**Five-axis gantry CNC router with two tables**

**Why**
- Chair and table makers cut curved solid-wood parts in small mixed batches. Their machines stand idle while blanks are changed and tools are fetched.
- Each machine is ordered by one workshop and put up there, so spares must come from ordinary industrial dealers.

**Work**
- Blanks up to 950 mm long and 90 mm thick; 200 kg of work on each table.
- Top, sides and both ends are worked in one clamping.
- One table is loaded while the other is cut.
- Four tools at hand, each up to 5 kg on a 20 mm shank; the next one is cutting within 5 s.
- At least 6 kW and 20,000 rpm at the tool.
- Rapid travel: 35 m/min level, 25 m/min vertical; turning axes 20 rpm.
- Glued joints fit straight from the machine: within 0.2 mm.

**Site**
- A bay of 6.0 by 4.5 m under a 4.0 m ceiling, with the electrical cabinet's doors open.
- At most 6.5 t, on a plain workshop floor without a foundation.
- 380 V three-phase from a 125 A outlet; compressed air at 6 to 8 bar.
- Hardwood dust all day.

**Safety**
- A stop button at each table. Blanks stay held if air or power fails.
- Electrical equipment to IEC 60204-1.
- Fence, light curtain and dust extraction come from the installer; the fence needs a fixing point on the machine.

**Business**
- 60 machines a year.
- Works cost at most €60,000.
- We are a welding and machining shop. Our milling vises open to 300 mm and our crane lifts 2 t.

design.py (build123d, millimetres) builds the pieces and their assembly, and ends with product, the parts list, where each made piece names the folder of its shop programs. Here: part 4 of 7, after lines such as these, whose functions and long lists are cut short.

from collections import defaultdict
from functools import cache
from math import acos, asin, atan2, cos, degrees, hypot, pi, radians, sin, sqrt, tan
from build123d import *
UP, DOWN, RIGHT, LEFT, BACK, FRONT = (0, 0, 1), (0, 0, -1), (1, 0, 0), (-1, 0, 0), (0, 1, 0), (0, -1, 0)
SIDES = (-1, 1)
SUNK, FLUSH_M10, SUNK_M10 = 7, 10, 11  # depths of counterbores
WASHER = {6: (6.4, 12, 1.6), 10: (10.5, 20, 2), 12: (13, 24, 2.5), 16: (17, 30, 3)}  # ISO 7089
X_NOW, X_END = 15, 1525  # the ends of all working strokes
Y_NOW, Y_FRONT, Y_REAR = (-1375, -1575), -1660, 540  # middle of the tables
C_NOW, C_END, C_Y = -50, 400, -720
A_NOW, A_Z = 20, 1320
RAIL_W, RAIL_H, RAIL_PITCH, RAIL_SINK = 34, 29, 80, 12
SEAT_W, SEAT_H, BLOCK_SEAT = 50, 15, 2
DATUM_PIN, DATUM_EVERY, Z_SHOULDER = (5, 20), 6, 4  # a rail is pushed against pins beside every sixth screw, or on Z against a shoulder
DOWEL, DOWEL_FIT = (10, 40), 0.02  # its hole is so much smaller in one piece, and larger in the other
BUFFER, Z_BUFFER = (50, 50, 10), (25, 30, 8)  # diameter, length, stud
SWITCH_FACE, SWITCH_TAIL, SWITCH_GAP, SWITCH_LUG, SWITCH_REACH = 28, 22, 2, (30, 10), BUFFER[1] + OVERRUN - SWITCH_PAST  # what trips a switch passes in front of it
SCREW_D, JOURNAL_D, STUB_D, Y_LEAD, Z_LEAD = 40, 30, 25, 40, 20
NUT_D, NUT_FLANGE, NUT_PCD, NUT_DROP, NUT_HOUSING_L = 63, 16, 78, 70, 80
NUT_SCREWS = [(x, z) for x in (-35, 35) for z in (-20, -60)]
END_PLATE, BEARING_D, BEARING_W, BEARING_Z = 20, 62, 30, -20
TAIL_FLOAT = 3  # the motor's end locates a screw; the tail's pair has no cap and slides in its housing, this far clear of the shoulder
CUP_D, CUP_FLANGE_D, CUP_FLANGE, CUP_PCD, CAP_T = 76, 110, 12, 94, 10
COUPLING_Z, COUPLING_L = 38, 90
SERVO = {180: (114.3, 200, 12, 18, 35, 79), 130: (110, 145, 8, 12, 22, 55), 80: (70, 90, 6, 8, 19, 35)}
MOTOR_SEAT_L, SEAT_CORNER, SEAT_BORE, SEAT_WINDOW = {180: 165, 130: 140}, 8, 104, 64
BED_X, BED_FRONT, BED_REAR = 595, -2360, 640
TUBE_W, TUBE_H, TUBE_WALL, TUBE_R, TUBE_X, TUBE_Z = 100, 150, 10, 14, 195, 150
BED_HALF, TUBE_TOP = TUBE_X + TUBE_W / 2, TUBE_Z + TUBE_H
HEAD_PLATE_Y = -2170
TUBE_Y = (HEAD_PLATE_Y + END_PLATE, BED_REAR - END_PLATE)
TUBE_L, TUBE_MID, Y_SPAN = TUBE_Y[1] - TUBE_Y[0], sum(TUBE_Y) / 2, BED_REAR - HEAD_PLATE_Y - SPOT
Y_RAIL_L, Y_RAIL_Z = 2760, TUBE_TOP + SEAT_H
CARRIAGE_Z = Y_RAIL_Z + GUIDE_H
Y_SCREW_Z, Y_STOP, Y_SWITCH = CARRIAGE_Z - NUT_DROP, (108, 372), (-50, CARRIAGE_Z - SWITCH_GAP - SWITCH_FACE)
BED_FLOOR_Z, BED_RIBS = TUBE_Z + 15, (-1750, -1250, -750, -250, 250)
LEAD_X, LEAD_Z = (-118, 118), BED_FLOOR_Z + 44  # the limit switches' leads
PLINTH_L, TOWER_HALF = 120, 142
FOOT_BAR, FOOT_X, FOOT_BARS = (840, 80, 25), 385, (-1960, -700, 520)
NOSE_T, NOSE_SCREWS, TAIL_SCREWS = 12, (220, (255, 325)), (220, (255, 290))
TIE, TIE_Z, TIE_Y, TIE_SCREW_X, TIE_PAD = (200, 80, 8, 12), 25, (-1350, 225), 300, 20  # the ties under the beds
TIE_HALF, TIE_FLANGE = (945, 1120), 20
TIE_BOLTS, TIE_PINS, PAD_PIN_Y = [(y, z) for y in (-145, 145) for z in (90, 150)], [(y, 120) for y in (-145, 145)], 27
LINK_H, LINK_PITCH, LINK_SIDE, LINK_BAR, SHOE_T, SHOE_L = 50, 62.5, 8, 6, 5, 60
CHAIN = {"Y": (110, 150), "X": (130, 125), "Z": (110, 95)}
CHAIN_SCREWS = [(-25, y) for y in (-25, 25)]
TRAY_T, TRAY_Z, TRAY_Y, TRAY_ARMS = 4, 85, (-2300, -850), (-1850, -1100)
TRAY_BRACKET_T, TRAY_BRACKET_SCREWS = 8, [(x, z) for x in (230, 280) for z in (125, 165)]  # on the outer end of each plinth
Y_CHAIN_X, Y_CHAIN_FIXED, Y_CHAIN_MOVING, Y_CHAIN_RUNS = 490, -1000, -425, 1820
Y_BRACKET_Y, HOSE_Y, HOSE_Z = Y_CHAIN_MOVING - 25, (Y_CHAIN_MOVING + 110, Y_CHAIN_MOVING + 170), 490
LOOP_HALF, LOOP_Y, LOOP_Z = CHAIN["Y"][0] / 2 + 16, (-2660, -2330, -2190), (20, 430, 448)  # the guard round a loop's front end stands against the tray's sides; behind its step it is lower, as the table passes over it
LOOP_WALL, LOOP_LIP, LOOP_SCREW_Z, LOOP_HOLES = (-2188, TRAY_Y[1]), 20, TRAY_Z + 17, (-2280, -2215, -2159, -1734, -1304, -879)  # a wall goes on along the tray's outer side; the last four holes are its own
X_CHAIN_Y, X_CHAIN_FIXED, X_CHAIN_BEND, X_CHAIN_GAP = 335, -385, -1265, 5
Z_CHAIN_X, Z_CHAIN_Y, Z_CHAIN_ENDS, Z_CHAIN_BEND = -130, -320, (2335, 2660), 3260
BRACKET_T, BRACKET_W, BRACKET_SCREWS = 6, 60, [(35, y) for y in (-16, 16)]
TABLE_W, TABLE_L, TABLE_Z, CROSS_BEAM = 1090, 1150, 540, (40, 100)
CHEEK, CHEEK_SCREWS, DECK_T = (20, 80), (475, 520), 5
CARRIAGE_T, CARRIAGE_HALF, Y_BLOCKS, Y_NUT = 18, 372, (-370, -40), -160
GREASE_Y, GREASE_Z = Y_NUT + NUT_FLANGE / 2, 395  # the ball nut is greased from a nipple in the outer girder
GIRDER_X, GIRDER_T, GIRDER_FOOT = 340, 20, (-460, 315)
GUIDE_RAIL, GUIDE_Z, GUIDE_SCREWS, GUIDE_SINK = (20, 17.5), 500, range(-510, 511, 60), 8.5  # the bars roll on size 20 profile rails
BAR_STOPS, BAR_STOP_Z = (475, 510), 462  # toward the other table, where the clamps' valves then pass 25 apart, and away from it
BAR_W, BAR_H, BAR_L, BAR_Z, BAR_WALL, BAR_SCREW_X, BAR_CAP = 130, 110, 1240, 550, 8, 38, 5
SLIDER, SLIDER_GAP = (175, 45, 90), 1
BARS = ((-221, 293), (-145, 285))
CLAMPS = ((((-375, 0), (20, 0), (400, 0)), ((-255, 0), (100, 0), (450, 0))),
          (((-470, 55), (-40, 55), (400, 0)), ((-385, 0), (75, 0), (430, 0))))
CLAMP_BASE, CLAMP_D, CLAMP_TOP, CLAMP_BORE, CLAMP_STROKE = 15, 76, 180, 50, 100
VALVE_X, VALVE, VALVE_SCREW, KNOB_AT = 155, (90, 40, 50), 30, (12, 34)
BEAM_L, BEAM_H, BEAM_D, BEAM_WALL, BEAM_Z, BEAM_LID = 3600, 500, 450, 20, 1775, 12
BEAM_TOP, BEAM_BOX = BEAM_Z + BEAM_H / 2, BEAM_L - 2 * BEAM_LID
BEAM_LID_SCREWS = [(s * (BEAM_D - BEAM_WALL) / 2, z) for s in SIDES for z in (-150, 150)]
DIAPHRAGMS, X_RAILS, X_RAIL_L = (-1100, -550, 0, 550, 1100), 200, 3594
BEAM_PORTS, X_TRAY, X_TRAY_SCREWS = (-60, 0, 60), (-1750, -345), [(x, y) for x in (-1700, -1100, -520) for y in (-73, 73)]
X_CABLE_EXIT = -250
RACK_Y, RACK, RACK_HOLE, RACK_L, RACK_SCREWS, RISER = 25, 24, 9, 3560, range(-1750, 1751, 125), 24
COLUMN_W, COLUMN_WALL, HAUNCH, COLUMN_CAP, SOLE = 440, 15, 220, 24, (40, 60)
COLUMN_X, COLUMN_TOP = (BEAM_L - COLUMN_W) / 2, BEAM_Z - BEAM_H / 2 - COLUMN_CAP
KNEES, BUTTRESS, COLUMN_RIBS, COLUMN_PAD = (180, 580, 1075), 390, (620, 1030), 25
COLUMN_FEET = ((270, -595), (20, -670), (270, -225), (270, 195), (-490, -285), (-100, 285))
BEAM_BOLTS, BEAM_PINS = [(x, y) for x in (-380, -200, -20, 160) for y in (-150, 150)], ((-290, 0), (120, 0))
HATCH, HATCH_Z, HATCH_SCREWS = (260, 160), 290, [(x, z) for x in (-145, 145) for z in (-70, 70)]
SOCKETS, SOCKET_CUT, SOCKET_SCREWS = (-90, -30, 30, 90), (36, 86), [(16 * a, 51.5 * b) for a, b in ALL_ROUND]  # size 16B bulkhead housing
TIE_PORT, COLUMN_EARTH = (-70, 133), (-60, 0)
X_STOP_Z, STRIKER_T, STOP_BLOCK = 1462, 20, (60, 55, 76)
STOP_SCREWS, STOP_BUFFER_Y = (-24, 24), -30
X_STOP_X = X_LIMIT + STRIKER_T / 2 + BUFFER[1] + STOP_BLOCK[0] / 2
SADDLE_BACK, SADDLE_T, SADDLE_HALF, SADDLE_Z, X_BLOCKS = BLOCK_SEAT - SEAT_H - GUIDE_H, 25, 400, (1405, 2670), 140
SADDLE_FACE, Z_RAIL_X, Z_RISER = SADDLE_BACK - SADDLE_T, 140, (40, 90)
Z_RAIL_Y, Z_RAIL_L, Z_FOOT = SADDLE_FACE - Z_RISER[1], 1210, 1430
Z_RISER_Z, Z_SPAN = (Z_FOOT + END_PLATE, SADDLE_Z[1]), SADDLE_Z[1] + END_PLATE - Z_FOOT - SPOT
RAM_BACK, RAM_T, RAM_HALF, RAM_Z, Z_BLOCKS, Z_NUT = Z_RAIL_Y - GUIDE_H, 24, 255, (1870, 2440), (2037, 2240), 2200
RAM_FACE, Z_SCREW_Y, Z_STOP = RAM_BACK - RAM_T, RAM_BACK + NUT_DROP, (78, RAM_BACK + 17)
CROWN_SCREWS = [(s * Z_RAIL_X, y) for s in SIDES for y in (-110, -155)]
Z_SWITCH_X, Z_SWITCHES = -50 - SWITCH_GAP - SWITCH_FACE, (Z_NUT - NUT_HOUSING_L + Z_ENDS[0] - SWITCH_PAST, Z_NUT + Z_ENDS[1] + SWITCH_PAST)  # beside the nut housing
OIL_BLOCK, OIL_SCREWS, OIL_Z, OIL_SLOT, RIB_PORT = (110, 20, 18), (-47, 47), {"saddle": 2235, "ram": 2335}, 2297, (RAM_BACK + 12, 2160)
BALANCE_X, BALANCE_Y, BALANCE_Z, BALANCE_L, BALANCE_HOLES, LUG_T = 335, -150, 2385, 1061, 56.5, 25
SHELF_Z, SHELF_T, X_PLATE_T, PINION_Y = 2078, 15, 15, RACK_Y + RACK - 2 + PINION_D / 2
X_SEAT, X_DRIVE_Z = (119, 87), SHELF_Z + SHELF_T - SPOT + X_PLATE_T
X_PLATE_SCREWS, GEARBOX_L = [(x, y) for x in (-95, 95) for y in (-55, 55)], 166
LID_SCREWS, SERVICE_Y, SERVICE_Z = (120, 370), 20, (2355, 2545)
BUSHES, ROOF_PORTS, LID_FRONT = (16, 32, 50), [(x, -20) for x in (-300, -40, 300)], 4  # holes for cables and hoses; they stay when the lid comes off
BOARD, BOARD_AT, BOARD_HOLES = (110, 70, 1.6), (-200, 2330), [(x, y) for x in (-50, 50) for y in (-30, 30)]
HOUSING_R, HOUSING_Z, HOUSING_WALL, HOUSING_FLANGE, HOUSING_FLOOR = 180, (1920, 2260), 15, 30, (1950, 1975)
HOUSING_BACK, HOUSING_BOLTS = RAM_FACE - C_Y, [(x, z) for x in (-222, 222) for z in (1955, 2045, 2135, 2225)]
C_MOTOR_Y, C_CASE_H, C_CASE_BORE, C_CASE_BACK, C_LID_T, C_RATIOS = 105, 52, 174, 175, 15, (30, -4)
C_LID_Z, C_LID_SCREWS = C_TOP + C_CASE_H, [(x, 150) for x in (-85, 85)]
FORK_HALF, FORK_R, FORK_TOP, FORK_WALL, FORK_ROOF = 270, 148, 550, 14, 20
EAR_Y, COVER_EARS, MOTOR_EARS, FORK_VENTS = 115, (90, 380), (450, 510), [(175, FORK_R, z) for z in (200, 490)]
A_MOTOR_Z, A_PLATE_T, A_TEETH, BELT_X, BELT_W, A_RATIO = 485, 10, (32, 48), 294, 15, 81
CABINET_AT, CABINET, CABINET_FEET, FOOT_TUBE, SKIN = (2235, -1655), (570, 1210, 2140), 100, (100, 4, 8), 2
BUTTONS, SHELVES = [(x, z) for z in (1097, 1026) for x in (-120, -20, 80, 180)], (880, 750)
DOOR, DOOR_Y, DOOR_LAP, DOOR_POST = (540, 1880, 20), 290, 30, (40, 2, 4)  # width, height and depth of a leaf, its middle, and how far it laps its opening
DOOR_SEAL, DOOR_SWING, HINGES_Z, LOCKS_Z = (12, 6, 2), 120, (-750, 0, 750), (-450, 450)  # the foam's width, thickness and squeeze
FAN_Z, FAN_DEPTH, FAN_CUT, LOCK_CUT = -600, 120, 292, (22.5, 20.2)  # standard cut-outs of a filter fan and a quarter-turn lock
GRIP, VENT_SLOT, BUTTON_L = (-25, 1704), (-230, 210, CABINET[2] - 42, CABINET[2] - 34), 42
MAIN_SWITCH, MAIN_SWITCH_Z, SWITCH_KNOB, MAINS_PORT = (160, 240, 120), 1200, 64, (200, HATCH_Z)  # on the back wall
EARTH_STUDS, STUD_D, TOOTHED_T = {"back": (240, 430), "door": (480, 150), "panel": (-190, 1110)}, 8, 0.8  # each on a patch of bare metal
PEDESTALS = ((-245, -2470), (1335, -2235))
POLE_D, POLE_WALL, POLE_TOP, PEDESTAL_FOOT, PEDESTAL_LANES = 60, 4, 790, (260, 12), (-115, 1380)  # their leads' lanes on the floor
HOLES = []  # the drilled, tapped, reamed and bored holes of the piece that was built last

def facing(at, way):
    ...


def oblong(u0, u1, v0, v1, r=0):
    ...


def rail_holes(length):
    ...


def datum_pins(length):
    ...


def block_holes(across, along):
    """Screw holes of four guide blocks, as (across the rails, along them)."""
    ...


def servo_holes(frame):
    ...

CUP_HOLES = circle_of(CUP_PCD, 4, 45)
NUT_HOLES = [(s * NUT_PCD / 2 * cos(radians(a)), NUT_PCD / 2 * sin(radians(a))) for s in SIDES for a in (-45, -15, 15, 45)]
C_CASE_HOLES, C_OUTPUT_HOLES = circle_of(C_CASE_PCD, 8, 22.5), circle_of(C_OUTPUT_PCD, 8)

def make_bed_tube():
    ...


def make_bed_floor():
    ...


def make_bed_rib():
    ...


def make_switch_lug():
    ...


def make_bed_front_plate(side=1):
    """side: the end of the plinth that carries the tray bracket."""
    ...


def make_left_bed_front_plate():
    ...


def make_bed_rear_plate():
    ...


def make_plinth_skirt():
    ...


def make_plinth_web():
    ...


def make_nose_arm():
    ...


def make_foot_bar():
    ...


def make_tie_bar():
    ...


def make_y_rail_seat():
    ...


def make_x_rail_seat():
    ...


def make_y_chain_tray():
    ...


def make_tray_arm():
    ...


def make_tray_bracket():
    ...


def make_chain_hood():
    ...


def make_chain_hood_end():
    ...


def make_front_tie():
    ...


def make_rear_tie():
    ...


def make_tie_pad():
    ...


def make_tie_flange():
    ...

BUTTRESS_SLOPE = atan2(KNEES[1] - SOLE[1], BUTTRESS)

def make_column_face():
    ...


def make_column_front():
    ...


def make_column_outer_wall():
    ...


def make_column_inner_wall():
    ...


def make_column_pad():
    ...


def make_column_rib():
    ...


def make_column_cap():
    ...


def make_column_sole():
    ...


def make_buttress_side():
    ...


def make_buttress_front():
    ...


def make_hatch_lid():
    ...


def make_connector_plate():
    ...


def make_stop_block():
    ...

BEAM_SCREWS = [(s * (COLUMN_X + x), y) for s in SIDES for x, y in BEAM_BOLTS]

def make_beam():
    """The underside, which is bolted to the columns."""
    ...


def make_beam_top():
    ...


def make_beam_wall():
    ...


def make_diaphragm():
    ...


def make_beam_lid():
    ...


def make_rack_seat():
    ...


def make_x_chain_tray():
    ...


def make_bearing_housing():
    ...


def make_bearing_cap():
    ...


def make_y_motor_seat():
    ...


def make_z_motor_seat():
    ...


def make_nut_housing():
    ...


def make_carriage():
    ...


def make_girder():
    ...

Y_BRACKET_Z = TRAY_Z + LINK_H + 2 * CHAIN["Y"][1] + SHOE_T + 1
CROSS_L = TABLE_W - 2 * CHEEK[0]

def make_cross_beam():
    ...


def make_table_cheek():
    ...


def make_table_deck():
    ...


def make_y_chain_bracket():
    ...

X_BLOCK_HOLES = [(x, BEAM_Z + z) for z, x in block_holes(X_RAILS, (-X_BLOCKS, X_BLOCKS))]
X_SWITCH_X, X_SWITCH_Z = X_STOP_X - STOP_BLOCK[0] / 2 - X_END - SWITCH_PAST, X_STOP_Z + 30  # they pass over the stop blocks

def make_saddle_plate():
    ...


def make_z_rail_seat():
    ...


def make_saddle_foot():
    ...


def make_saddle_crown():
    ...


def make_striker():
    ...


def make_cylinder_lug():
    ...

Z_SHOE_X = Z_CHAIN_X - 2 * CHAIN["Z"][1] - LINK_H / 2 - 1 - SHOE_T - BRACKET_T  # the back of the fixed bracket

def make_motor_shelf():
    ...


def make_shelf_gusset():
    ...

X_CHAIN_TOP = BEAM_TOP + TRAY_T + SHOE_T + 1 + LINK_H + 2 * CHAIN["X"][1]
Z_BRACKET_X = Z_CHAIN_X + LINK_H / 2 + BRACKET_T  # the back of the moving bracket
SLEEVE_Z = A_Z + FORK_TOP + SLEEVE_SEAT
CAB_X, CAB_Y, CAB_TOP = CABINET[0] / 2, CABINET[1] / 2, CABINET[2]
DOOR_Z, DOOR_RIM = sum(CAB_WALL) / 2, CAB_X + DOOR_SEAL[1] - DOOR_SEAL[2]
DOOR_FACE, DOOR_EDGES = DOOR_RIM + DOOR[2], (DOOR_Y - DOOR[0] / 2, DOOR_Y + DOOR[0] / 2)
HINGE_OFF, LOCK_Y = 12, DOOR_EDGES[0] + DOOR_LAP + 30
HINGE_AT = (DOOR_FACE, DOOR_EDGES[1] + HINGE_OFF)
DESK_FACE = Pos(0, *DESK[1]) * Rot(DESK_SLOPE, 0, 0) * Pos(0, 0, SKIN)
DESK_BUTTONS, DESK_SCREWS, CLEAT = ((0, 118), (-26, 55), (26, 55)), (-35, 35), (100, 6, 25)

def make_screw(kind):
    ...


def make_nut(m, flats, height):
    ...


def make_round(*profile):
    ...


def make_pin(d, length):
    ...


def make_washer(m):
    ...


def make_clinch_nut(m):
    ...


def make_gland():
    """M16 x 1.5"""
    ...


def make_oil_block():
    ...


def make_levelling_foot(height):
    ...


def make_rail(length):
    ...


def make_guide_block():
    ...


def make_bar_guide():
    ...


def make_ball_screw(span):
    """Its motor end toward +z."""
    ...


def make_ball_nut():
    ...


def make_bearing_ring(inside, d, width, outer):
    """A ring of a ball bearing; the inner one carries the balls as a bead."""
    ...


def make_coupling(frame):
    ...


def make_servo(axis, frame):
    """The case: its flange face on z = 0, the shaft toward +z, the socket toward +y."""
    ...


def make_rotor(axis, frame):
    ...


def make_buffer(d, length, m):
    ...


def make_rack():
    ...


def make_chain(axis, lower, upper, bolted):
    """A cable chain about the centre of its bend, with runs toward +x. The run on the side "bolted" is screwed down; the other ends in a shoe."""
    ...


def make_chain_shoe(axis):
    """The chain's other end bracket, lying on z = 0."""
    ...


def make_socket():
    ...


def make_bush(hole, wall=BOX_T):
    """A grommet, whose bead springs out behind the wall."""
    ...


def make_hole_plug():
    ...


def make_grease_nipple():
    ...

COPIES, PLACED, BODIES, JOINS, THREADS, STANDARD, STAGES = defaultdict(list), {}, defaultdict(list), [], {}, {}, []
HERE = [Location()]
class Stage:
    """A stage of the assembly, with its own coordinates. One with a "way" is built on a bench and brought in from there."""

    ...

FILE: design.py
def fit(stages, name, maker, places=HERE, way=UP, travel=60, body=None, path=None, unit=False, singly=False, **joins):
    """Copies of a piece on each stage. way: where they come from (None: along their own z); unit: in one step with the part before; joins: kind = names of pieces that they touch."""
    HOLES.clear()
    piece, out = maker(), []
    THREADS.setdefault(name, [{"male": False, "d": h["tap"], "pitch": h["pitch"], "from": list(h["at"]), "to": list(Vector(h["at"]) + Vector(h["way"]) * h["thread"])} for h in HOLES if "tap" in h])
    for stage in stages:
        steps, home = {}, stage
        while home.inside and home not in home.inside.steps:
            home.inside.steps.append(home)
            home = home.inside
        for k, place in enumerate(places(stage) if callable(places) else places):
            copy, shape = f"{name}-{len(COPIES[name]) + 1}", stage.place * place * piece
            for kind, others in joins.items():
                near = [c for n in others.split(", ") for c in COPIES[n] if PLACED[c].bounding_box(optimal=False).add(1).overlaps(shape.bounding_box(optimal=False))]
                JOINS.extend([copy, c, kind] for c in near if PLACED[c].distance_to(shape) < 0.6)
            for names in (COPIES[name], stage.copies[name], BODIES[(body or stage.body).format(**vars(stage))]):
                names.append(copy)
            PLACED[copy] = shape
            out.append(shape)
            comes = tuple(stage.toward(way(stage) if callable(way) else way or Plane(place).z_dir))
            if unit:
                next(s for s in stage.steps[::-1] if s.get("own", k) == k)["put"].append(copy)
            elif path:
                steps[k] = {"put": [copy], "path": [stage.toward(move) for move in (path(place) if callable(path) else path)]}
            else:
                steps.setdefault(k if singly else comes, {"put": [], "from": list(comes), "travel": travel})["put"].append(copy)
        stage.steps += steps.values()
    return out


def seats(points, way):
    return [Location(facing(p, way)) for p in points]


def standard(stages, name, kind, maker, places, travel, way=None, **more):
    STANDARD[name] = {"bought": kind}
    return fit(stages, name, maker, places, way, travel, **more)

def screws(stages, name, kind, places, **more):
    return standard(stages, name, kind, lambda: make_screw(kind), places, int(kind.split("x")[1]) + 2, **more)


def washers(stages, m, places):
    return standard(stages, f"Washer M{m}", f"ISO7089 M{m}", lambda: make_washer(m), places, 10)


def on_washers(m, places):
    return [p * Pos(0, 0, WASHER[m][2]) for p in places]


def press_nuts(stages, m, places, sheet):
    return standard(stages, f"Press nut M{m}", f"CLINCH M{m}", lambda: make_clinch_nut(m), places, 8, press=sheet)


def glands(stages, places):
    return standard(stages, "Cable gland", "GLAND M16", make_gland, places, 12)


def dowels(stages, name, size, places, tight_in):
    return standard(stages, name, "ISO2338 {}x{}".format(*size), lambda: make_pin(*size), places, size[1] + 10, press=tight_in)


def earth_stud(stages, place, sheet):
    return standard(stages, "Earth stud", f"STUD M{STUD_D}x20", lambda: make_round(*oblong(0, STUD_D / 2, 0, 20)), [place], 24, tuple(-Plane(place).z_dir), press=sheet)


def toothed_washer(stages, place, sheet=SKIN, **more):
    return fit(stages, "Toothed washer", lambda: make_round(*oblong(4.2, 7.5, 0, TOOTHED_T)), [place * Pos(0, 0, sheet)], None, 22, **more)


def earth_nut(stages, place):
    return standard(stages, "Earth nut", f"ISO4032 M{STUD_D}", lambda: make_nut(STUD_D, 13, 6.8), [place * Pos(0, 0, SKIN + TOOTHED_T)], 20)


def turn(angle):
    return Rot(0, 0, angle)


def sides(place):
    """A place, and the same turned half round about z."""
    return [place, turn(180) * place]


def route(d, *legs, finish="black rubber"):
    """A cable along legs (stage, corners...); a corner (x, y, z, radius) is rounded by that radius, the others by 3.3 diameters."""
    spots = [(stage.body, Vector(stage.at(*c[:3])), c[3] if len(c) > 3 else 3.3 * d) for stage, *corners in legs for c in corners]
    ways = [(b[1] - a[1]).normalized() for a, b in zip(spots, spots[1:])]
    through = []
    for (body, p, r), a, b in zip(spots, ways[:1] + ways, ways + ways[-1:]):
        back = max(r * tan(acos(max(-1, min(1, a.dot(b)))) / 2), 2 * ((a - b).length > 1e-6))
        for q, way in ((p - a * back, a), (p + b * back, b)):
            if not through or (q - Vector(through[-1][1])).length > 2:
                through.append([body, [round(v, 1) for v in q], [round(v, 3) for v in way]])
    return {"d": d, "finish": finish, "through": through}


if __name__ == "__main__":
    WORLD = Stage("machine")
    COLUMNS = [Stage(f"{n} column", Pos(s * COLUMN_X, BEAM_D / 2) * turn(90 - 90 * s), way=UP, travel=300, side=s) for n, s in zip(("left", "right"), SIDES)]
    REAR_TIE, FRONT_TIE = ([Stage(f"{n} tie", Pos(0, y), way=UP, travel=200)] for n, y in zip(("rear", "front"), TIE_Y[::-1]))
    TIED = [REAR_TIE[0].then("bolts")]
    BEDS = [Stage(f"bed {k + 1}", Pos(s * BED_X, 0), way=UP, travel=300, side=s, axis=f"y{k + 1}", k=k) for k, s in enumerate(SIDES)]
    Y_GUIDES = [b.then("guides") for b in BEDS]
    Y_SCREWS = [b.then("screw", Pos(0, BED_REAR, Y_SCREW_Z) * Location(Plane((0, 0, 0), LEFT, BACK)), way=(0, 1, 0), travel=200, nut=Y_NOW[b.k] + Y_NUT - BED_REAR, carried=b.axis + " table") for b in BEDS]
    Y_HEADS = [s.then("motor end", floats=0) for s in Y_SCREWS]
    Y_TAILS = [s.then("tail end", Pos(0, 0, -Y_SPAN) * Rot(180, 0, 0), floats=TAIL_FLOAT) for s in Y_SCREWS]
    Y_MOTORS = [s.then("motor") for s in Y_SCREWS]
    TABLE_FRAMES = [b.then("table frame", Pos(0, Y_NOW[b.k]), body=b.axis + " table", way=UP, travel=200) for b in BEDS]
    TABLES = [t.then("fitted") for t in TABLE_FRAMES]
    BED_COVERS = [b.then("covers") for b in BEDS]
    COVER_SHEETS = [c.pause("sheet", way=BACK, travel=3050) for c in BED_COVERS]
    LOOP_GUARDS = [c.pause("loop guard", way=FRONT, travel=500) for c in BED_COVERS]
    BEAM = [Stage("beam", Pos(0, BEAM_D / 2, BEAM_Z), way=UP, travel=200)]
    PORTAL = [BEAM[0].then("fitted")]
    SADDLE_FRAME = [Stage("saddle", Pos(X_NOW, 0), "saddle", way=FRONT, travel=300, axis="z")]
    SADDLE = [SADDLE_FRAME[0].then("guides")]
    Z_SCREW = [SADDLE[0].then("screw", Pos(0, Z_SCREW_Y, SADDLE_Z[1] + END_PLATE) * turn(180), way=UP, travel=1300, nut=Z_NUT - SADDLE_Z[1] - END_PLATE, carried="ram")]
    CROWN = [SADDLE[0].then("crown")]
    Z_HEAD, Z_TAIL = [Z_SCREW[0].then("motor end", floats=0)], [Z_SCREW[0].then("tail end", Pos(0, 0, -Z_SPAN) * Rot(180, 0, 0), floats=TAIL_FLOAT)]
    Z_MOTOR = [Z_SCREW[0].then("motor")]
    X_DRIVE = [SADDLE[0].then("X drive", Pos(0, PINION_Y, X_DRIVE_Z), way=UP, travel=150)]
    X_MOTOR = [X_DRIVE[0].then("motor")]
    RAM_FRAME = [Stage("ram", Pos(X_NOW, 0), "ram", way=FRONT, travel=200)]
    RAM = [RAM_FRAME[0].then("fitted")]
    BALANCE = [SADDLE[0].then(f"{n} balance", Pos(s * BALANCE_X, BALANCE_Y) * turn(90 - 90 * s)) for n, s in zip(("left", "right"), SIDES)]
    C_AXIS = [Stage("C housing", Pos(X_NOW, C_Y), "ram")]
    FORK = [Stage("head", Pos(X_NOW, C_Y, A_Z) * turn(C_NOW), "fork", way=DOWN, travel=250)]
    TURRET = [FORK[0].pause("turret", Rot(A_NOW, 0, 0), body="turret", way=(0, -sin(radians(A_NOW)), -cos(radians(A_NOW))), travel=500)]
    OUTLETS = [TURRET[0].pause(f"outlet {k + 1}", Rot(90 * k, 0, 0), axis=f"spindle {k + 1}") for k in range(4)]
    ON_X = [Location(Plane((0, 0, 0), (0, s, 0), (s, 0, 0))) for s in SIDES]
    IDLE_HUB, DRIVE_HUB = ([FORK[0].pause(n, Rot(A_NOW, 0, 0) * p, body="turret")] for n, p in zip(("idle trunnion", "drive trunnion"), ON_X))
    IDLE_ARM, DRIVE_ARM = ([FORK[0].pause(n, p)] for n, p in zip(("idle arm", "drive arm"), ON_X))
    A_MOTOR = [FORK[0].pause("A motor", way=RIGHT, travel=220)]
    A_BELT = [FORK[0].pause("belt", way=RIGHT, travel=40)]
    ARMS = [FORK[0].pause(f"{n} cover", p * Pos(0, 0, FORK_HALF)) for n, p in zip(("idle", "drive"), ON_X)]
    C_UNIT = [FORK[0].pause("C reducer", Pos(0, 0, -A_Z), way=UP, travel=60)]
    SLEEVE = [C_UNIT[0].pause("sleeve", Pos(0, 0, SLEEVE_Z), way=DOWN, travel=220)]
    C_FLANGE = [C_UNIT[0].pause("flange", Pos(0, 0, A_Z + FORK_TOP), way=DOWN, travel=60)]
    C_DRIVE = [C_AXIS[0].then("drive")]
    C_LID = [C_DRIVE[0].pause("motor plate", Pos(0, 0, C_LID_Z), way=UP, travel=300)]
    C_TUBE = [C_DRIVE[0].pause("drive tube", turn(C_NOW), body="fork")]
    C_MOTOR = [C_DRIVE[0].pause("motor", Pos(0, C_MOTOR_Y, C_LID_Z + C_LID_T) * Rot(0, 180, 0), way=DOWN, travel=300)]
    MAST = [C_DRIVE[0].pause("mast", way=UP, travel=200)]
    Z_CHAIN = [RAM[0].then("chain")]
    HOOD = [C_AXIS[0].then("hood", way=UP, travel=400)]
    HOOD_ON = [HOOD[0].then("screws")]
    BOARD_ON = [SADDLE[0].then("board", Pos(BOARD_AT[0], SADDLE_BACK, BOARD_AT[1]) * Location(Plane((0, 0, 0), LEFT, BACK)))]
    BOX = [SADDLE[0].then("housing", way=BACK, travel=600)]
    BOX_ON = [BOX[0].then("fitted")]
    X_CHAIN = [WORLD.then("X chain")]
    SLIDERS = [t.then(f"bar {n + 1} {end} slider", Pos(BARS[t.k][n], 0) * turn(90 - 90 * s), body=f"bar {2 * t.k + n + 1} slider", way=(t.side * s, 0, 0), travel=1000)
               for t in TABLES for n in range(2)[::t.side] for end, s in (("front", 1), ("rear", -1))]  # they slide on from each table's outer side
    STOPPED = [t.then("bar stops") for t in TABLES]
    BARS_ON = [t.then(f"bar {n + 1}", Pos(BARS[t.k][n], 0), body=f"bar {2 * t.k + n + 1} slider", n=n) for t in TABLES for n in range(2)]
    POSTS = [b.then(f"clamp {j + 1}", Pos(0, y, BAR_Z + BAR_H) * turn(180 * (1 - b.n)), way=UP, travel=60, lift=lift, out=2 * b.n - 1, axis=f"clamp {6 * b.k + 3 * b.n + j + 1}", spot=(BARS[b.k][b.n], y))
             for b in BARS_ON for j, (y, lift) in enumerate(CLAMPS[b.k][b.n])]
    PISTONS = [p.pause("piston", Pos(0, 0, p.lift), body=p.axis + " disc", way=DOWN, travel=200) for p in POSTS]
    PLUGS = [p.pause("plug", way=DOWN, travel=40) for p in POSTS]
    POSTS_ON = [p.then("fitted") for p in POSTS]
    TOOLS = [o.then("tool", body=o.axis + " shaft") for o in OUTLETS]
    CABINET_BODY = [Stage("cabinet", Pos(*CABINET_AT), way=UP, travel=100)]
    CABINET_ON = [CABINET_BODY[0].then("fitted")]
    DOOR_PLACES = [Pos(0, 0, DOOR_Z) * Rot(180 * k, 0, 0) for k in range(2)]
    LOCK_PLACES = [Location(Plane((DOOR_FACE, LOCK_Y, z), BACK, RIGHT)) for z in LOCKS_Z]
    LEAVES = [CABINET_ON[0].pause(f"{n} door", place, body=f"{n} door", way=RIGHT, travel=200) for n, place in zip(("rear", "front"), DOOR_PLACES)]
    JAMBS, HUNG = ([s.pause(f"{d.body} hinges", place) for d, place in zip(LEAVES, DOOR_PLACES)] for s in CABINET_BODY + CABINET_ON)
    LOCKS = [d.pause(f"lock {j + 1}", place, axis=f"{d.body} lock {j + 1}") for d in LEAVES for j, place in enumerate(LOCK_PLACES)]
    CAMS = [lock.then("cam", body=lock.axis + " handle") for lock in LOCKS]
    CONSOLE = [CABINET_BODY[0].then("panel", way=FRONT, travel=100)]
    CONSOLE_ON = [CONSOLE[0].then("fitted")]
    STANDS = [Stage(f"pedestal {k + 1}", Pos(*p), way=UP, travel=100) for k, p in enumerate(PEDESTALS)]
    DESKS = [s.then("face", Pos(0, 0, POLE_TOP), way=UP, travel=200) for s in STANDS]
    DESKS_ON = [d.then("screws") for d in DESKS]

    HEADS, TAILS, SCREW_SETS = Y_HEADS + Z_HEAD, Y_TAILS + Z_TAIL, Y_SCREWS + Z_SCREW
    ENDS, bearing_place = HEADS + TAILS, lambda end, z=0: [Pos(0, 0, BEARING_Z + end.floats + z)]
    THROUGH_HATCH = [(0, 0, HATCH_Z - SOLE[1]), (0, -BEAM_D, 0)]
    forward = lambda c: turn(90 - 90 * c.side)  # the left column stands turned round
    outward = lambda b: turn(90 - 90 * b.side)
    Y_RAILS = [Pos(s * TUBE_X, TUBE_MID, Y_RAIL_Z) * turn(90) for s in SIDES]
    X_RAIL_PLACES = [Pos(0, -BEAM_D / 2 - SEAT_H, s * X_RAILS) * Rot(90, 0, 0) for s in SIDES]
    Z_RAILS = [Pos(s * Z_RAIL_X, Z_RAIL_Y, sum(Z_RISER_Z) / 2) * Rot(90, 0, 0) * turn(90) for s in SIDES]
    rail_screws = lambda rails, length: [r * Pos(x, 0, RAIL_H - RAIL_SINK) for r in rails for x in rail_holes(length)]
    rail_pins = lambda rails, length: [r * Pos(x, y, -SEAT_H) for r in rails for x, y in datum_pins(length)]
    BAR_RAIL, SLIDER_AT = Pos(0, -TABLE_L / 2, GUIDE_Z) * Rot(90, 0, 0), Pos(0, -TABLE_L / 2 - SLIDER_GAP)
    bar_stops = lambda t: [s * BAR_STOPS[s == t.side] for s in SIDES]
    Y_BUFFERS = [p for y, way in zip(TUBE_Y, (BACK, FRONT)) for p in seats([(s * Y_STOP[0], y, Y_STOP[1]) for s in SIDES], way)]
    Z_BUFFERS = [p for z, way in zip(Z_RISER_Z, (UP, DOWN)) for p in seats([(s * Z_STOP[0], Z_STOP[1], z) for s in SIDES], way)]
    Y_LUGS = [Pos(Y_SWITCH[0], y - s * SWITCH_REACH, Y_SWITCH[1]) * turn(90 - 90 * s) for s, y in zip(SIDES, TUBE_Y)]
    Z_LUGS = [Location(Plane((Z_SWITCH_X, SADDLE_FACE - SWITCH_REACH, z), DOWN, RIGHT)) for z in Z_SWITCHES]
    X_SWITCHES = seats([(s * X_SWITCH_X, -STOP_BLOCK[1] - SWITCH_GAP - SWITCH_FACE, X_SWITCH_Z) for s in SIDES], BACK)
    make_switch = lambda: make_round(*oblong(0, 6, -SWITCH_TAIL, SWITCH_FACE))
    make_switch_nut = lambda: make_nut(12, 18, 6)
    make_big_gland = lambda: make_round((20, -14), (25, -14), (25, 0), (30, 0), (30, 25), (20, 25))
    TIE_SEATS, HOUSING_SEATS = seats([(s * TIE_SCREW_X, y, TUBE_Z) for s in SIDES for y in TIE_Y], UP), seats([(x, HOUSING_BACK - HOUSING_FLANGE, z) for x, z in HOUSING_BOLTS], FRONT)
    X_PLATE_SEATS, A_PLATE_SEATS = [Pos(x, y) for x, y in X_PLATE_SCREWS], seats([(FORK_HALF + A_PLATE_T, s * EAR_Y, z) for s in SIDES for z in MOTOR_EARS], RIGHT)
    C_CASE_SEATS = [Pos(x, y, HOUSING_FLOOR[1]) for x, y in C_CASE_HOLES]
    SADDLE_OIL, RAM_OIL = Location(Plane((0, SADDLE_BACK, OIL_Z["saddle"]), RIGHT, BACK)), Location(Plane((0, RAM_FACE, OIL_Z["ram"]), RIGHT, FRONT))
    oil_screws = lambda place: [place * Pos(x, 0, OIL_BLOCK[2]) for x in OIL_SCREWS]
    y_chain_screws = lambda b, z, way: seats([(b.side * Y_CHAIN_X + y, Y_CHAIN_FIXED + x, z) for x, y in CHAIN_SCREWS], way)
    loop_seats = lambda b, off, out: [Location(facing((b.side * Y_CHAIN_X + s * off, y, LOOP_SCREW_Z), (out * s, 0, 0))) for s in SIDES for y in LOOP_HOLES[:6 if s == b.side else 2]]
    STOP_BLOCKS = [Pos(s * X_STOP_X, -BEAM_D / 2, X_STOP_Z - BEAM_Z) * Rot(0, 90 - 90 * s, 0) for s in SIDES]
    y_bracket = lambda t: Pos(t.side * (GIRDER_X + GIRDER_T), Y_BRACKET_Y, Y_BRACKET_Z) * outward(t)
    y_shoe = lambda t: Pos(t.side * Y_CHAIN_X, Y_CHAIN_MOVING, Y_BRACKET_Z) * turn(90) * Rot(180, 0, 0)
    y_bend = lambda k: (Y_CHAIN_FIXED + Y_NOW[k] + Y_CHAIN_MOVING - Y_CHAIN_RUNS) / 2
    y_chain = lambda k: make_chain("Y", Y_CHAIN_FIXED - y_bend(k), Y_NOW[k] + Y_CHAIN_MOVING - y_bend(k), -1)
    y_chain_place = lambda b: [Pos(b.side * Y_CHAIN_X, y_bend(b.k), TRAY_Z + LINK_H / 2 + CHAIN["Y"][1]) * turn(90)]
    X_BRACKET = Pos(-SADDLE_HALF, X_CHAIN_Y, X_CHAIN_TOP) * turn(180)
    X_MOVING_END, X_SHOE = X_NOW - SADDLE_HALF - X_CHAIN_GAP, Pos(X_CHAIN_FIXED, X_CHAIN_Y, BEAM_TOP + TRAY_T)
    Z_BRACKETS = [Location(Plane((Z_BRACKET_X, RAM_FACE, Z_CHAIN_ENDS[0] + 25), FRONT, LEFT)), Location(Plane((Z_SHOE_X, RAM_FACE, Z_CHAIN_ENDS[1] + 25), FRONT, RIGHT))]
    Z_SHOE = Location(Plane((Z_SHOE_X + BRACKET_T, Z_CHAIN_Y, Z_CHAIN_ENDS[1]), DOWN, RIGHT))
    bracket_screws = lambda place: [place * s for s in seats([(BRACKET_T, y, z) for z, y in BRACKET_SCREWS], RIGHT)]
    shoe_screws = lambda place: [place * Pos(x, y, SHOE_T - 3.5) for x, y in CHAIN_SCREWS]
    ON_SERVICE = [Location(Plane((-SADDLE_HALF, SERVICE_Y, z), FRONT, LEFT)) for z in SERVICE_Z]
    A_SERVO = Location(Plane((FORK_HALF, 0, A_MOTOR_Z), DOWN, RIGHT)) * turn(180)
    y_motor, z_motor = Pos(0, 0, MOTOR_SEAT_L[180]) * Rot(180, 0, 0) * turn(-90), Pos(0, 0, MOTOR_SEAT_L[130]) * Rot(180, 0, 0)
    X_SERVO = Pos(0, 0, GEARBOX_L) * Rot(0, 180, 0)
    servo_screws = lambda place, frame: [place * s for s in seats([(x, y, -SERVO[frame][3]) for x, y in servo_holes(frame)], DOWN)]
    valve = lambda p: Pos(VALVE_X, 0, CLAMP_BASE) * turn(90 - 90 * p.out)
    COLUMN_SOCKETS = [Location(Plane((x, -BEAM_D / 2 - 4, HATCH_Z), RIGHT, FRONT)) for x in SOCKETS]
    CABINET_SOCKETS = [Location(Plane((x, CAB_Y, HATCH_Z), LEFT, BACK)) for x in SOCKETS]
    socket_screws = lambda sockets: [s * Pos(x, y, 4) for s in sockets for x, y in SOCKET_SCREWS]
    BACK_STUD, DOOR_STUD, PANEL_STUD = (Location(facing(*p)) for p in (((EARTH_STUDS["back"][0], CAB_Y, EARTH_STUDS["back"][1]), FRONT), ((DOOR_FACE, *EARTH_STUDS["door"]), LEFT),
                                                                       ((EARTH_STUDS["panel"][0], -CAB_Y - SKIN, EARTH_STUDS["panel"][1]), BACK)))
    MAINS_GLAND, MAINS_PLUG = seats([(MAINS_PORT[0], CAB_Y, MAINS_PORT[1]), (MAINS_PORT[0], CAB_Y + 480, 65)], BACK)
    PANEL_BUTTONS, DESK_PLACES = seats([(x, -CAB_Y - SKIN, z) for x, z in BUTTONS], FRONT), [DESK_FACE * Pos(x, y) for x, y in DESK_BUTTONS]
    on_back_wall, THROUGH_DOOR = lambda z: Location(Plane((0, CAB_Y - SKIN, z), RIGHT, FRONT)), [(0, -200, 0), (600, 0, 0)]
    HINGE_PLACES, FILTER_PLACE = [Pos(*HINGE_AT, z) for z in HINGES_Z], Location(Plane((DOOR_FACE, DOOR_Y, FAN_Z), BACK, RIGHT))
    make_button = lambda: make_round((0, -BUTTON_L), (11, -BUTTON_L), (11, 0), (14.5, 0), (14.5, 9), (11, 9), (11, 13), (0, 13))
    make_stop_button = lambda: make_round((0, -BUTTON_L), (11, -BUTTON_L), (11, 0), (14.5, 0), (14.5, 9), (10, 9), (10, 20), (20, 20), (20, 31, 8), (0, 31))
    make_button_nut = lambda: make_nut(22, 28, 6)
    behind = lambda places: [p * Pos(0, 0, -SKIN) * Rot(180, 0, 0) for p in places]

    assembly = Compound(children=[
        *fit(COLUMNS, "Column sole", make_column_sole, lambda c: [Pos(0, 0, sum(SOLE) / 2) * Rot(90 - 90 * c.side, 0, 0)]),  # Column sole
        *fit(COLUMNS, "Column back", make_column_face, lambda c: [Pos(0, c.side * (BEAM_D - COLUMN_WALL) / 2)], weld="Column sole"),  # Column back
        *fit(COLUMNS, "Column outer wall", make_column_outer_wall, weld="Column sole, Column back"),  # Column outer wall
        *fit(COLUMNS, "Column rib", make_column_rib, [Pos(0, 0, z) for z in COLUMN_RIBS], LEFT, 300, weld="Column back, Column outer wall"),  # Column rib
        *fit(COLUMNS, "Column pad", make_column_pad, weld="Column sole, Column back"),  # Column pad
        *fit(COLUMNS, "Column inner wall", make_column_inner_wall, way=LEFT, weld="Column back"),  # Column inner wall
        *fit(COLUMNS, "Column front", make_column_front, lambda c: [Pos(0, -c.side * (BEAM_D - COLUMN_WALL) / 2)], lambda c: (0, -c.side, 0), weld="Column sole, Column outer wall, Column inner wall, Column pad"),  # Column front
        *fit(COLUMNS, "Column cap", make_column_cap, [Pos(0, 0, COLUMN_TOP + COLUMN_CAP)], weld="Column back, Column front, Column outer wall"),  # Column cap
        *fit(COLUMNS, "Buttress side", make_buttress_side, lambda c: [forward(c) * Pos(s * (COLUMN_W - COLUMN_WALL) / 2, -BEAM_D / 2) for s in SIDES], weld="Column sole, Column front"),  # Buttress side
        *fit(COLUMNS, "Buttress front", make_buttress_front, lambda c: [forward(c) * Pos(0, -BEAM_D / 2 - BUTTRESS, SOLE[1]) * Rot(degrees(BUTTRESS_SLOPE), 0, 0)], weld="Buttress side"),  # Buttress front
        *fit(COLUMNS, "Column foot", lambda: make_levelling_foot(125), lambda c: [Pos(x, c.side * y) for x, y in COLUMN_FEET], DOWN, 100),  # Column foot
        *fit(COLUMNS, "Foot nut", lambda: make_nut(24, 36, 21.5), lambda c: [Pos(x, c.side * y, SOLE[1]) for x, y in COLUMN_FEET], UP, 70),  # Foot nut
        *fit(COLUMNS, "Beam dowel", lambda: make_pin(16, 40), [Pos(x, y, COLUMN_TOP) for x, y in BEAM_PINS], press="Column cap"),  # Beam dowel
        *toothed_washer(COLUMNS[:1], Pos(*COLUMN_EARTH, SOLE[1]), 0, path=THROUGH_HATCH),  # Toothed washer
        *screws(COLUMNS[:1], "Earth screw", "ISO4762 M8x16", [Pos(*COLUMN_EARTH, SOLE[1] + TOOTHED_T)], path=THROUGH_HATCH),  # Earth screw
        *fit(COLUMNS[:1], "Connector plate", make_connector_plate, [Pos(0, -BEAM_D / 2, HATCH_Z) * turn(180)], FRONT),  # Connector plate
        *fit(COLUMNS[1:], "Hatch lid", make_hatch_lid, [Pos(0, BEAM_D / 2, HATCH_Z)], BACK),  # Hatch lid
        *screws(COLUMNS, "Cover screw", "ISO7380 M6x12", lambda c: seats([(x, c.side * (BEAM_D / 2 + 4), HATCH_Z + z) for x, z in HATCH_SCREWS], (0, c.side, 0))),  # Cover screw
        *fit(COLUMNS[:1], "Trunk socket", make_socket, COLUMN_SOCKETS, None),  # Trunk socket
        *screws(COLUMNS[:1], "Panel screw", "ISO7380 M4x8", socket_screws(COLUMN_SOCKETS)),  # Panel screw
        *fit(REAR_TIE, "Rear tie", make_rear_tie, [Pos(0, 0, TIE_Z + TIE[1] / 2)]),  # Rear tie
        *fit(REAR_TIE, "Tie flange", make_tie_flange, sides(Pos(TIE_HALF[1], 0)), weld="Rear tie"),  # Tie flange
        *fit(FRONT_TIE, "Front tie", make_front_tie, [Pos(0, 0, TIE_Z + TIE[1] / 2)]),  # Front tie
        *fit(REAR_TIE + FRONT_TIE, "Tie pad", make_tie_pad, [Pos(a * BED_X + b * TIE_SCREW_X, 0, TIE_Z + TIE[1]) for a in SIDES for b in SIDES], weld="Rear tie, Front tie"),  # Tie pad
        *screws(TIED, "Frame bolt", "ISO4762 M20x40", [p for y, z in TIE_BOLTS for p in sides(seats([(TIE_HALF[1], y, z)], LEFT)[0])]),  # Frame bolt
        *dowels(TIED, "Frame dowel", DOWEL, [p for y, z in TIE_PINS for p in sides(seats([(TIE_HALF[1] + DOWEL[1], y, z)], LEFT)[0])], "Column pad"),  # Frame dowel
        *fit(BEDS, "Bed tube", make_bed_tube, [Pos(s * TUBE_X, TUBE_MID, TUBE_Z + TUBE_H / 2) for s in SIDES]),  # Bed tube
        *fit(BEDS, "Bed floor", make_bed_floor, [Pos(0, TUBE_MID, BED_FLOOR_Z)], travel=160, weld="Bed tube"),  # Bed floor
        *fit(BEDS, "Bed rib", make_bed_rib, [Pos(0, y, BED_FLOOR_Z + 15) for y in BED_RIBS], travel=140, weld="Bed tube, Bed floor"),  # Bed rib
        *fit(BEDS[:1], "Left bed front plate", make_left_bed_front_plate, [Pos(0, HEAD_PLATE_Y)], FRONT, weld="Bed tube, Bed floor"),  # Left bed front plate
        *fit(BEDS[1:], "Bed front plate", make_bed_front_plate, [Pos(0, HEAD_PLATE_Y)], FRONT, weld="Bed tube, Bed floor"),  # Bed front plate
        *fit(BEDS, "Bed rear plate", make_bed_rear_plate, [Pos(0, BED_REAR)], BACK, weld="Bed tube, Bed floor"),  # Bed rear plate
        *fit(BEDS, "Switch lug", make_switch_lug, Y_LUGS, weld="Left bed front plate, Bed front plate, Bed rear plate"),  # Switch lug
        *fit(BEDS, "Plinth skirt", make_plinth_skirt, [Pos(0, TUBE_Y[0])], DOWN, 200, weld="Left bed front plate, Bed front plate"),  # Plinth skirt
        *fit(BEDS, "Plinth web", make_plinth_web, [Pos(0, TUBE_Y[0] + PLINTH_L)], DOWN, 200, weld="Plinth skirt, Bed tube"),  # Plinth web
        *fit(BEDS, "Nose arm", make_nose_arm, [Pos(s * NOSE_SCREWS[0], HEAD_PLATE_Y) for s in SIDES], FRONT, weld="Left bed front plate, Bed front plate"),  # Nose arm
        *fit(BEDS, "Foot bar", make_foot_bar, [Pos(0, y, TUBE_Z) for y in FOOT_BARS], DOWN, weld="Bed tube"),  # Foot bar
        *fit(BEDS, "Tie bar", make_tie_bar, [Pos(0, y, TUBE_Z) for y in TIE_Y], DOWN, weld="Bed tube"),  # Tie bar
        *fit(BEDS, "Y rail seat", make_y_rail_seat, Y_RAILS, weld="Bed tube"),  # Y rail seat
        *fit(BEDS, "Tray arm", make_tray_arm, lambda b: [Pos(b.side * BED_HALF, y) * outward(b) for y in TRAY_ARMS], lambda b: (b.side, 0, 0), weld="Bed tube"),  # Tray arm
        *fit(BEDS, "Y chain tray", make_y_chain_tray, lambda b: [Pos(b.side * Y_CHAIN_X, sum(TRAY_Y) / 2, TRAY_Z) * turn(90)], lambda b: (b.side, 0, 0), 160, weld="Tray arm"),  # Y chain tray
        *press_nuts(BEDS, 6, lambda b: y_chain_screws(b, TRAY_Z - TRAY_T, DOWN) + loop_seats(b, LOOP_HALF - TRAY_T, -1), "Y chain tray"),  # Press nut M6
        *fit(BEDS, "Tray bracket", make_tray_bracket, lambda b: [Pos(0, HEAD_PLATE_Y - TRAY_BRACKET_T / 2) * outward(b)], DOWN, 140),  # Tray bracket
        *screws(BEDS, "Button screw", "ISO7380 M8x20", lambda b: seats([(b.side * x, HEAD_PLATE_Y - TRAY_BRACKET_T, z) for x, z in TRAY_BRACKET_SCREWS], FRONT)),  # Button screw
        *fit(BEDS, "Chain hood", make_chain_hood, lambda b: [Pos(b.side * BED_HALF, Y_CHAIN_FIXED + 100) * outward(b)], lambda b: (b.side, 0, 0), weld="Bed tube"),  # Chain hood
        *fit(BEDS, "Chain hood end", make_chain_hood_end, lambda b: [Pos(b.side * (BED_HALF + 300), Y_CHAIN_FIXED + 100) * outward(b)], lambda b: (b.side, 0, 0), weld="Chain hood"),  # Chain hood end
        *fit(BEDS, "Bed foot", lambda: make_levelling_foot(190), [Pos(s * FOOT_X, y) for s in SIDES for y in FOOT_BARS], DOWN, 80),  # Bed foot
        *fit(BEDS, "Foot nut", lambda: make_nut(24, 36, 21.5), [Pos(s * FOOT_X, y, TUBE_Z) for s in SIDES for y in FOOT_BARS], UP, 45),  # Foot nut
        *washers(Y_GUIDES, 16, TIE_SEATS),  # Washer M16
        *screws(Y_GUIDES, "Tie bolt", "ISO4762 M16x45", on_washers(16, TIE_SEATS)),  # Tie bolt
        *dowels(Y_GUIDES, "Frame dowel", DOWEL, [Pos(0, PAD_PIN_Y, -DOWEL[1]) * p for p in TIE_SEATS], "Tie pad"),  # Frame dowel
        *dowels(Y_GUIDES, "Datum pin", DATUM_PIN, rail_pins(Y_RAILS, Y_RAIL_L), "Y rail seat"),  # Datum pin
        *fit(Y_GUIDES, "Y rail", lambda: make_rail(Y_RAIL_L), Y_RAILS),  # Y rail
        *screws(Y_GUIDES, "Rail screw", "ISO4762 M8x30", rail_screws(Y_RAILS, Y_RAIL_L)),  # Rail screw
        *fit(Y_GUIDES, "Guide block", make_guide_block, lambda b: [r * Pos(Y_NOW[b.k] + y - TUBE_MID, 0) for y in Y_BLOCKS for r in Y_RAILS], BACK, 2700, "{axis} table", singly=True),  # Guide block
        *fit(Y_GUIDES, "Buffer", lambda: make_buffer(*BUFFER), Y_BUFFERS, None, 20),  # Buffer
        *fit(Y_GUIDES, "Limit switch", make_switch, Y_LUGS, None, 30),  # Limit switch
        *fit(Y_GUIDES, "Switch nut", make_switch_nut, Y_LUGS, None, 30),  # Switch nut
        *glands(Y_GUIDES, seats([(x, BED_REAR, LEAD_Z) for x in LEAD_X], BACK)),  # Cable gland
        *fit(BEAM, "Beam", make_beam),  # Beam
        *fit(BEAM, "Beam wall", make_beam_wall, [Pos(0, (BEAM_WALL - BEAM_D) / 2)], weld="Beam"),  # Beam wall
        *fit(BEAM, "Diaphragm", make_diaphragm, [Pos(x, 0) for x in DIAPHRAGMS], BACK, BEAM_D, weld="Beam, Beam wall"),  # Diaphragm
        *fit(BEAM, "Beam top", make_beam_top, weld="Beam wall, Diaphragm"),  # Beam top
        *fit(BEAM, "Beam wall", make_beam_wall, [Pos(0, (BEAM_D - BEAM_WALL) / 2)], BACK, weld="Beam, Beam top"),  # Beam wall
        *fit(BEAM, "X rail seat", make_x_rail_seat, X_RAIL_PLACES, FRONT, weld="Beam wall"),  # X rail seat
        *fit(BEAM, "Rack seat", make_rack_seat, [Pos(0, RACK_Y - BEAM_D / 2, BEAM_H / 2 + RISER)], weld="Beam top"),  # Rack seat
        *fit(BEAM, "Long bush", lambda: make_bush(BUSHES[2], BEAM_WALL), seats([(-COLUMN_X, y, -BEAM_H / 2) for y in BEAM_PORTS], DOWN) + [Pos(X_CABLE_EXIT, X_CHAIN_Y - BEAM_D / 2 + y, BEAM_H / 2) for y in BEAM_PORTS], None, 30, snap="Beam, Beam top"),  # Long bush
        *screws(PORTAL, "Frame bolt", "ISO4762 M20x40", seats([(x, y, BEAM_WALL - BEAM_H / 2) for x, y in BEAM_SCREWS], UP), path=[(0, 0, BEAM_H + 40)]),  # Frame bolt
        *fit(PORTAL, "Hole plug", make_hole_plug, [Pos(x, y, BEAM_H / 2) for x, y in BEAM_SCREWS if x > 0 or y < 0], travel=30, snap="Beam top"),  # Hole plug
        *fit(PORTAL, "Beam lid", make_beam_lid, sides(Pos(BEAM_BOX / 2, 0))),  # Beam lid

        *screws(PORTAL, "Cap screw", "ISO4762 M8x25", [p for y, z in BEAM_LID_SCREWS for p in sides(seats([(BEAM_L / 2, y, z)], RIGHT)[0])]),  # Cap screw
        *dowels(PORTAL, "Datum pin", DATUM_PIN, rail_pins(X_RAIL_PLACES, BEAM_BOX), "X rail seat"),  # Datum pin
        *fit(PORTAL, "X rail", lambda: make_rail(X_RAIL_L), X_RAIL_PLACES, FRONT),  # X rail
        *screws(PORTAL, "Rail screw", "ISO4762 M8x30", rail_screws(X_RAIL_PLACES, X_RAIL_L)),  # Rail screw
        *fit(PORTAL, "Guide block", make_guide_block, [r * Pos(X_NOW + s * X_BLOCKS, 0) for s in SIDES for r in X_RAIL_PLACES], RIGHT, 2200, "saddle", singly=True),  # Guide block
        *fit(PORTAL, "Rack", make_rack, [Pos(0, RACK_Y - BEAM_D / 2, BEAM_H / 2 + RISER)]),  # Rack
        *screws(PORTAL, "Rack screw", "ISO4762 M6x30", seats([(x, RACK_Y + RACK_HOLE - BEAM_D / 2, BEAM_H / 2 + RISER + RACK - SUNK) for x in RACK_SCREWS], UP)),  # Rack screw
        *fit(PORTAL, "Stop block", make_stop_block, STOP_BLOCKS, FRONT),  # Stop block
        *screws(PORTAL, "Stop screw", "ISO4762 M10x55", [b * p for b in STOP_BLOCKS for p in seats([(0, SUNK_M10 - STOP_BLOCK[1], z) for z in STOP_SCREWS], FRONT)]),  # Stop screw
        *fit(PORTAL, "Buffer", lambda: make_buffer(*BUFFER), [b * seats([(-STOP_BLOCK[0] / 2, STOP_BUFFER_Y, 0)], LEFT)[0] for b in STOP_BLOCKS], None, 20),  # Buffer
        *fit(PORTAL, "X chain tray", make_x_chain_tray, [Pos(sum(X_TRAY) / 2, X_CHAIN_Y - BEAM_D / 2, BEAM_H / 2 + TRAY_T)]),  # X chain tray
        *screws(PORTAL, "Cover screw", "ISO7380 M6x12", seats([(x, X_CHAIN_Y - BEAM_D / 2 + y, BEAM_H / 2 + TRAY_T) for x, y in X_TRAY_SCREWS], UP)),  # Cover screw
        *fit(SADDLE_FRAME, "Saddle plate", make_saddle_plate),  # Saddle plate
        *fit(SADDLE_FRAME, "Z rail seat", make_z_rail_seat, [Pos(s * Z_RAIL_X, 0) for s in SIDES], FRONT, weld="Saddle plate"),  # Z rail seat
        *fit(SADDLE_FRAME, "Saddle foot", make_saddle_foot, way=FRONT, weld="Saddle plate, Z rail seat"),  # Saddle foot
        *fit(SADDLE_FRAME, "Striker", make_striker, way=BACK, weld="Saddle plate"),  # Striker
        *fit(SADDLE_FRAME, "Switch lug", make_switch_lug, Z_LUGS, FRONT, weld="Saddle plate"),  # Switch lug
        *fit(SADDLE_FRAME, "Cylinder lug", make_cylinder_lug, [Pos(s * BALANCE_X, 0) for s in SIDES], FRONT, weld="Saddle plate"),  # Cylinder lug
        *fit(SADDLE_FRAME, "Motor shelf", make_motor_shelf, way=BACK, weld="Saddle plate"),  # Motor shelf
        *fit(SADDLE_FRAME, "Shelf gusset", make_shelf_gusset, [Pos(s * 140, 0) for s in SIDES], BACK, weld="Saddle plate, Motor shelf"),  # Shelf gusset
        *screws(SADDLE, "Block screw", "ISO4762 M10x30", seats([(x, SADDLE_FACE + SUNK_M10, z) for x, z in X_BLOCK_HOLES], FRONT)),  # Block screw
        *fit(SADDLE, "Limit switch", make_switch, X_SWITCHES, FRONT, 35),  # Limit switch
        *fit(SADDLE, "Limit switch", make_switch, Z_LUGS, None, 30),  # Limit switch
        *fit(SADDLE, "Switch nut", make_switch_nut, seats([(s * X_SWITCH_X, SADDLE_FACE, X_SWITCH_Z) for s in SIDES], FRONT) + Z_LUGS, None, 30),  # Switch nut
        *fit(SADDLE, "Oil distributor", make_oil_block, [SADDLE_OIL], None, 20),  # Oil distributor
        *screws(SADDLE, "Distributor screw", "ISO4762 M5x25", oil_screws(SADDLE_OIL)),  # Distributor screw
        *fit(SADDLE, "Z rail", lambda: make_rail(Z_RAIL_L), Z_RAILS, FRONT),  # Z rail
        *screws(SADDLE, "Rail screw", "ISO4762 M8x30", rail_screws(Z_RAILS, Z_RAIL_L)),  # Rail screw
        *fit(SADDLE, "Guide block", make_guide_block, [r * Pos(z - sum(Z_RISER_Z) / 2, 0) for z in Z_BLOCKS for r in Z_RAILS], UP, 800, "ram", singly=True),  # Guide block
        *fit(Y_SCREWS, "Y ball screw", lambda: make_ball_screw(Y_SPAN), body="{axis} screw"),  # Y ball screw
        *fit(Y_SCREWS, "Y ball nut", make_ball_nut, lambda s: [Pos(0, 0, s.nut)], body="{carried}", unit=True),  # Y ball nut
        *fit(Z_SCREW, "Z ball screw", lambda: make_ball_screw(Z_SPAN), body="{axis} screw"),  # Z ball screw
        *fit(Z_SCREW, "Z ball nut", make_ball_nut, lambda s: [Pos(0, 0, s.nut)], body="{carried}", unit=True),  # Z ball nut
        *fit(SCREW_SETS, "Nut housing", make_nut_housing, lambda s: [Pos(0, 0, s.nut)], DOWN, 900, "{carried}"),  # Nut housing
        *screws(SCREW_SETS, "Flange screw", "ISO4762 M8x30", lambda s: seats([(x, y, s.nut + NUT_FLANGE) for x, y in NUT_HOLES], UP), body="{carried}"),  # Flange screw
        *fit(CROWN, "Saddle crown", make_saddle_crown, travel=120),  # Saddle crown
        *screws(CROWN, "Carriage screw", "ISO4762 M10x35", seats([(x, y, SADDLE_Z[1] + END_PLATE) for x, y in CROWN_SCREWS], UP)),  # Carriage screw
        *fit(CROWN, "Z buffer", lambda: make_buffer(*Z_BUFFER), Z_BUFFERS, None, 15),  # Z buffer
        *fit(ENDS, "Bearing housing", make_bearing_housing, travel=110),  # Bearing housing
        *fit(ENDS, "Screw bearing outer", lambda: make_bearing_ring(JOURNAL_D, BEARING_D, BEARING_W, True), bearing_place, travel=100),  # Screw bearing outer
        *fit(ENDS, "Screw bearing inner", lambda: make_bearing_ring(JOURNAL_D, BEARING_D, BEARING_W, False), bearing_place, body="{axis} screw", unit=True),  # Screw bearing inner
        *fit(HEADS, "Bearing cap", make_bearing_cap, travel=70),  # Bearing cap
        *screws(HEADS, "Bearing screw", "ISO4762 M8x40", seats([(x, y, CUP_FLANGE + CAP_T) for x, y in CUP_HOLES], UP)),  # Bearing screw
        *screws(TAILS, "Cap screw", "ISO4762 M8x25", seats([(x, y, CUP_FLANGE) for x, y in CUP_HOLES], UP)),  # Cap screw
        *fit(ENDS, "Locknut", lambda: make_round((JOURNAL_D / 2, 0), (21, 0), (21, 3), (24, 3), (24, 20), (JOURNAL_D / 2, 20)), lambda end: bearing_place(end, BEARING_W), travel=70, body="{axis} screw"),  # Locknut
        *fit(Y_MOTORS, "Y motor seat", make_y_motor_seat, [turn(90)], travel=90),  # Y motor seat
        *screws(Y_MOTORS, "Y motor screw", "ISO4762 M12x40", seats([(x, y, -END_PLATE) for x, y in servo_holes(180)], DOWN), path=[(0, 0, -160), (0, 250, 0)]),  # Y motor screw
        *fit(Y_MOTORS, "Y coupling", lambda: make_coupling(180), [Pos(0, 0, COUPLING_Z)], travel=140, body="{axis} screw", clamp="Y ball screw"),  # Y coupling
        *fit(Y_MOTORS, "Y servo", lambda: make_servo("Y", 180), [y_motor], travel=100),  # Y servo
        *fit(Y_MOTORS, "Y rotor", lambda: make_rotor("Y", 180), [y_motor], body="{axis} screw", unit=True, clamp="Y coupling"),  # Y rotor
        *screws(Y_MOTORS, "Y motor screw", "ISO4762 M12x40", servo_screws(y_motor, 180)),  # Y motor screw
        *fit(Z_MOTOR, "Z motor seat", make_z_motor_seat, [turn(-90)], travel=90),  # Z motor seat
        *screws(Z_MOTOR, "Seat screw", "ISO4762 M8x35", seats([(x, y, -END_PLATE) for x, y in servo_holes(130)], DOWN)),  # Seat screw
        *fit(Z_MOTOR, "Z coupling", lambda: make_coupling(130), [Pos(0, 0, COUPLING_Z)], travel=120, body="z screw", clamp="Z ball screw"),  # Z coupling
        *fit(Z_MOTOR, "Z servo", lambda: make_servo("Z", 130), [z_motor], travel=80),  # Z servo
        *fit(Z_MOTOR, "Z rotor", lambda: make_rotor("Z", 130), [z_motor], body="z screw", unit=True, clamp="Z coupling"),  # Z rotor
        *screws(Z_MOTOR, "Flange screw", "ISO4762 M8x30", servo_screws(z_motor, 130)),  # Flange screw
        *fit(TABLE_FRAMES, "Carriage", make_carriage, [Pos(0, 0, CARRIAGE_Z + CARRIAGE_T)]),  # Carriage
        *fit(TABLE_FRAMES, "Girder", make_girder, [Pos(s * (GIRDER_X + GIRDER_T / 2), 0) for s in SIDES], weld="Carriage"),  # Girder
        *fit(TABLE_FRAMES, "Cross beam", make_cross_beam, sides(Pos(0, (CROSS_BEAM[0] - TABLE_L) / 2)), travel=120, weld="Girder"),  # Cross beam
        *fit(TABLE_FRAMES, "Long bush", lambda: make_bush(BUSHES[2], GIRDER_T), [seats([(s * GIRDER_X, HOSE_Y[1], HOSE_Z)], (-s, 0, 0))[0] for s in SIDES], None, 30, snap="Girder"),  # Long bush
        *fit(TABLE_FRAMES, "Y chain bracket", make_y_chain_bracket, lambda t: [y_bracket(t)], lambda t: (t.side, 0, 0), 220),  # Y chain bracket
        *screws(TABLE_FRAMES, "Bracket screw", "ISO7380 M6x16", lambda t: bracket_screws(y_bracket(t))),  # Bracket screw
        *fit(TABLE_FRAMES, "Table cheek", make_table_cheek, sides(Pos(CROSS_L / 2, 0)), travel=100),  # Table cheek
        *screws(TABLE_FRAMES, "Cheek screw", "ISO4762 M10x25", [p for s in SIDES for z in CHEEK_SCREWS for p in sides(seats([(TABLE_W / 2 - FLUSH_M10, s * (TABLE_L - CROSS_BEAM[0]) / 2, z)], RIGHT)[0])]),  # Cheek screw
        *fit(TABLE_FRAMES, "Bar guide", make_bar_guide, sides(BAR_RAIL), None),  # Bar guide
        *screws(TABLE_FRAMES, "Bar rail screw", "ISO4762 M5x20", [p for x in GUIDE_SCREWS for p in sides(BAR_RAIL * Pos(x, 0, GUIDE_RAIL[1] - GUIDE_SINK))]),  # Bar rail screw
        *fit(TABLE_FRAMES, "Grease nipple", make_grease_nipple, lambda t: seats([(t.side * (GIRDER_X + GIRDER_T), GREASE_Y, GREASE_Z)], (t.side, 0, 0)), None, 10),  # Grease nipple
        *screws(TABLES, "Carriage screw", "ISO4762 M10x35", seats([(x, y, CARRIAGE_Z + CARRIAGE_T) for x, y in block_holes(TUBE_X, Y_BLOCKS) + [(x, Y_NUT + z) for x, z in NUT_SCREWS]], UP)),  # Carriage screw
        *fit(TABLES, "Y chain shoe", lambda: make_chain_shoe("Y"), lambda t: [y_shoe(t)], DOWN),  # Y chain shoe
        *screws(TABLES, "Shoe screw", "ISO7380 M6x8", lambda t: shoe_screws(y_shoe(t))),  # Shoe screw
        *fit(TABLES, "Table deck", make_table_deck, [Pos(0, 0, TABLE_Z)]),  # Table deck
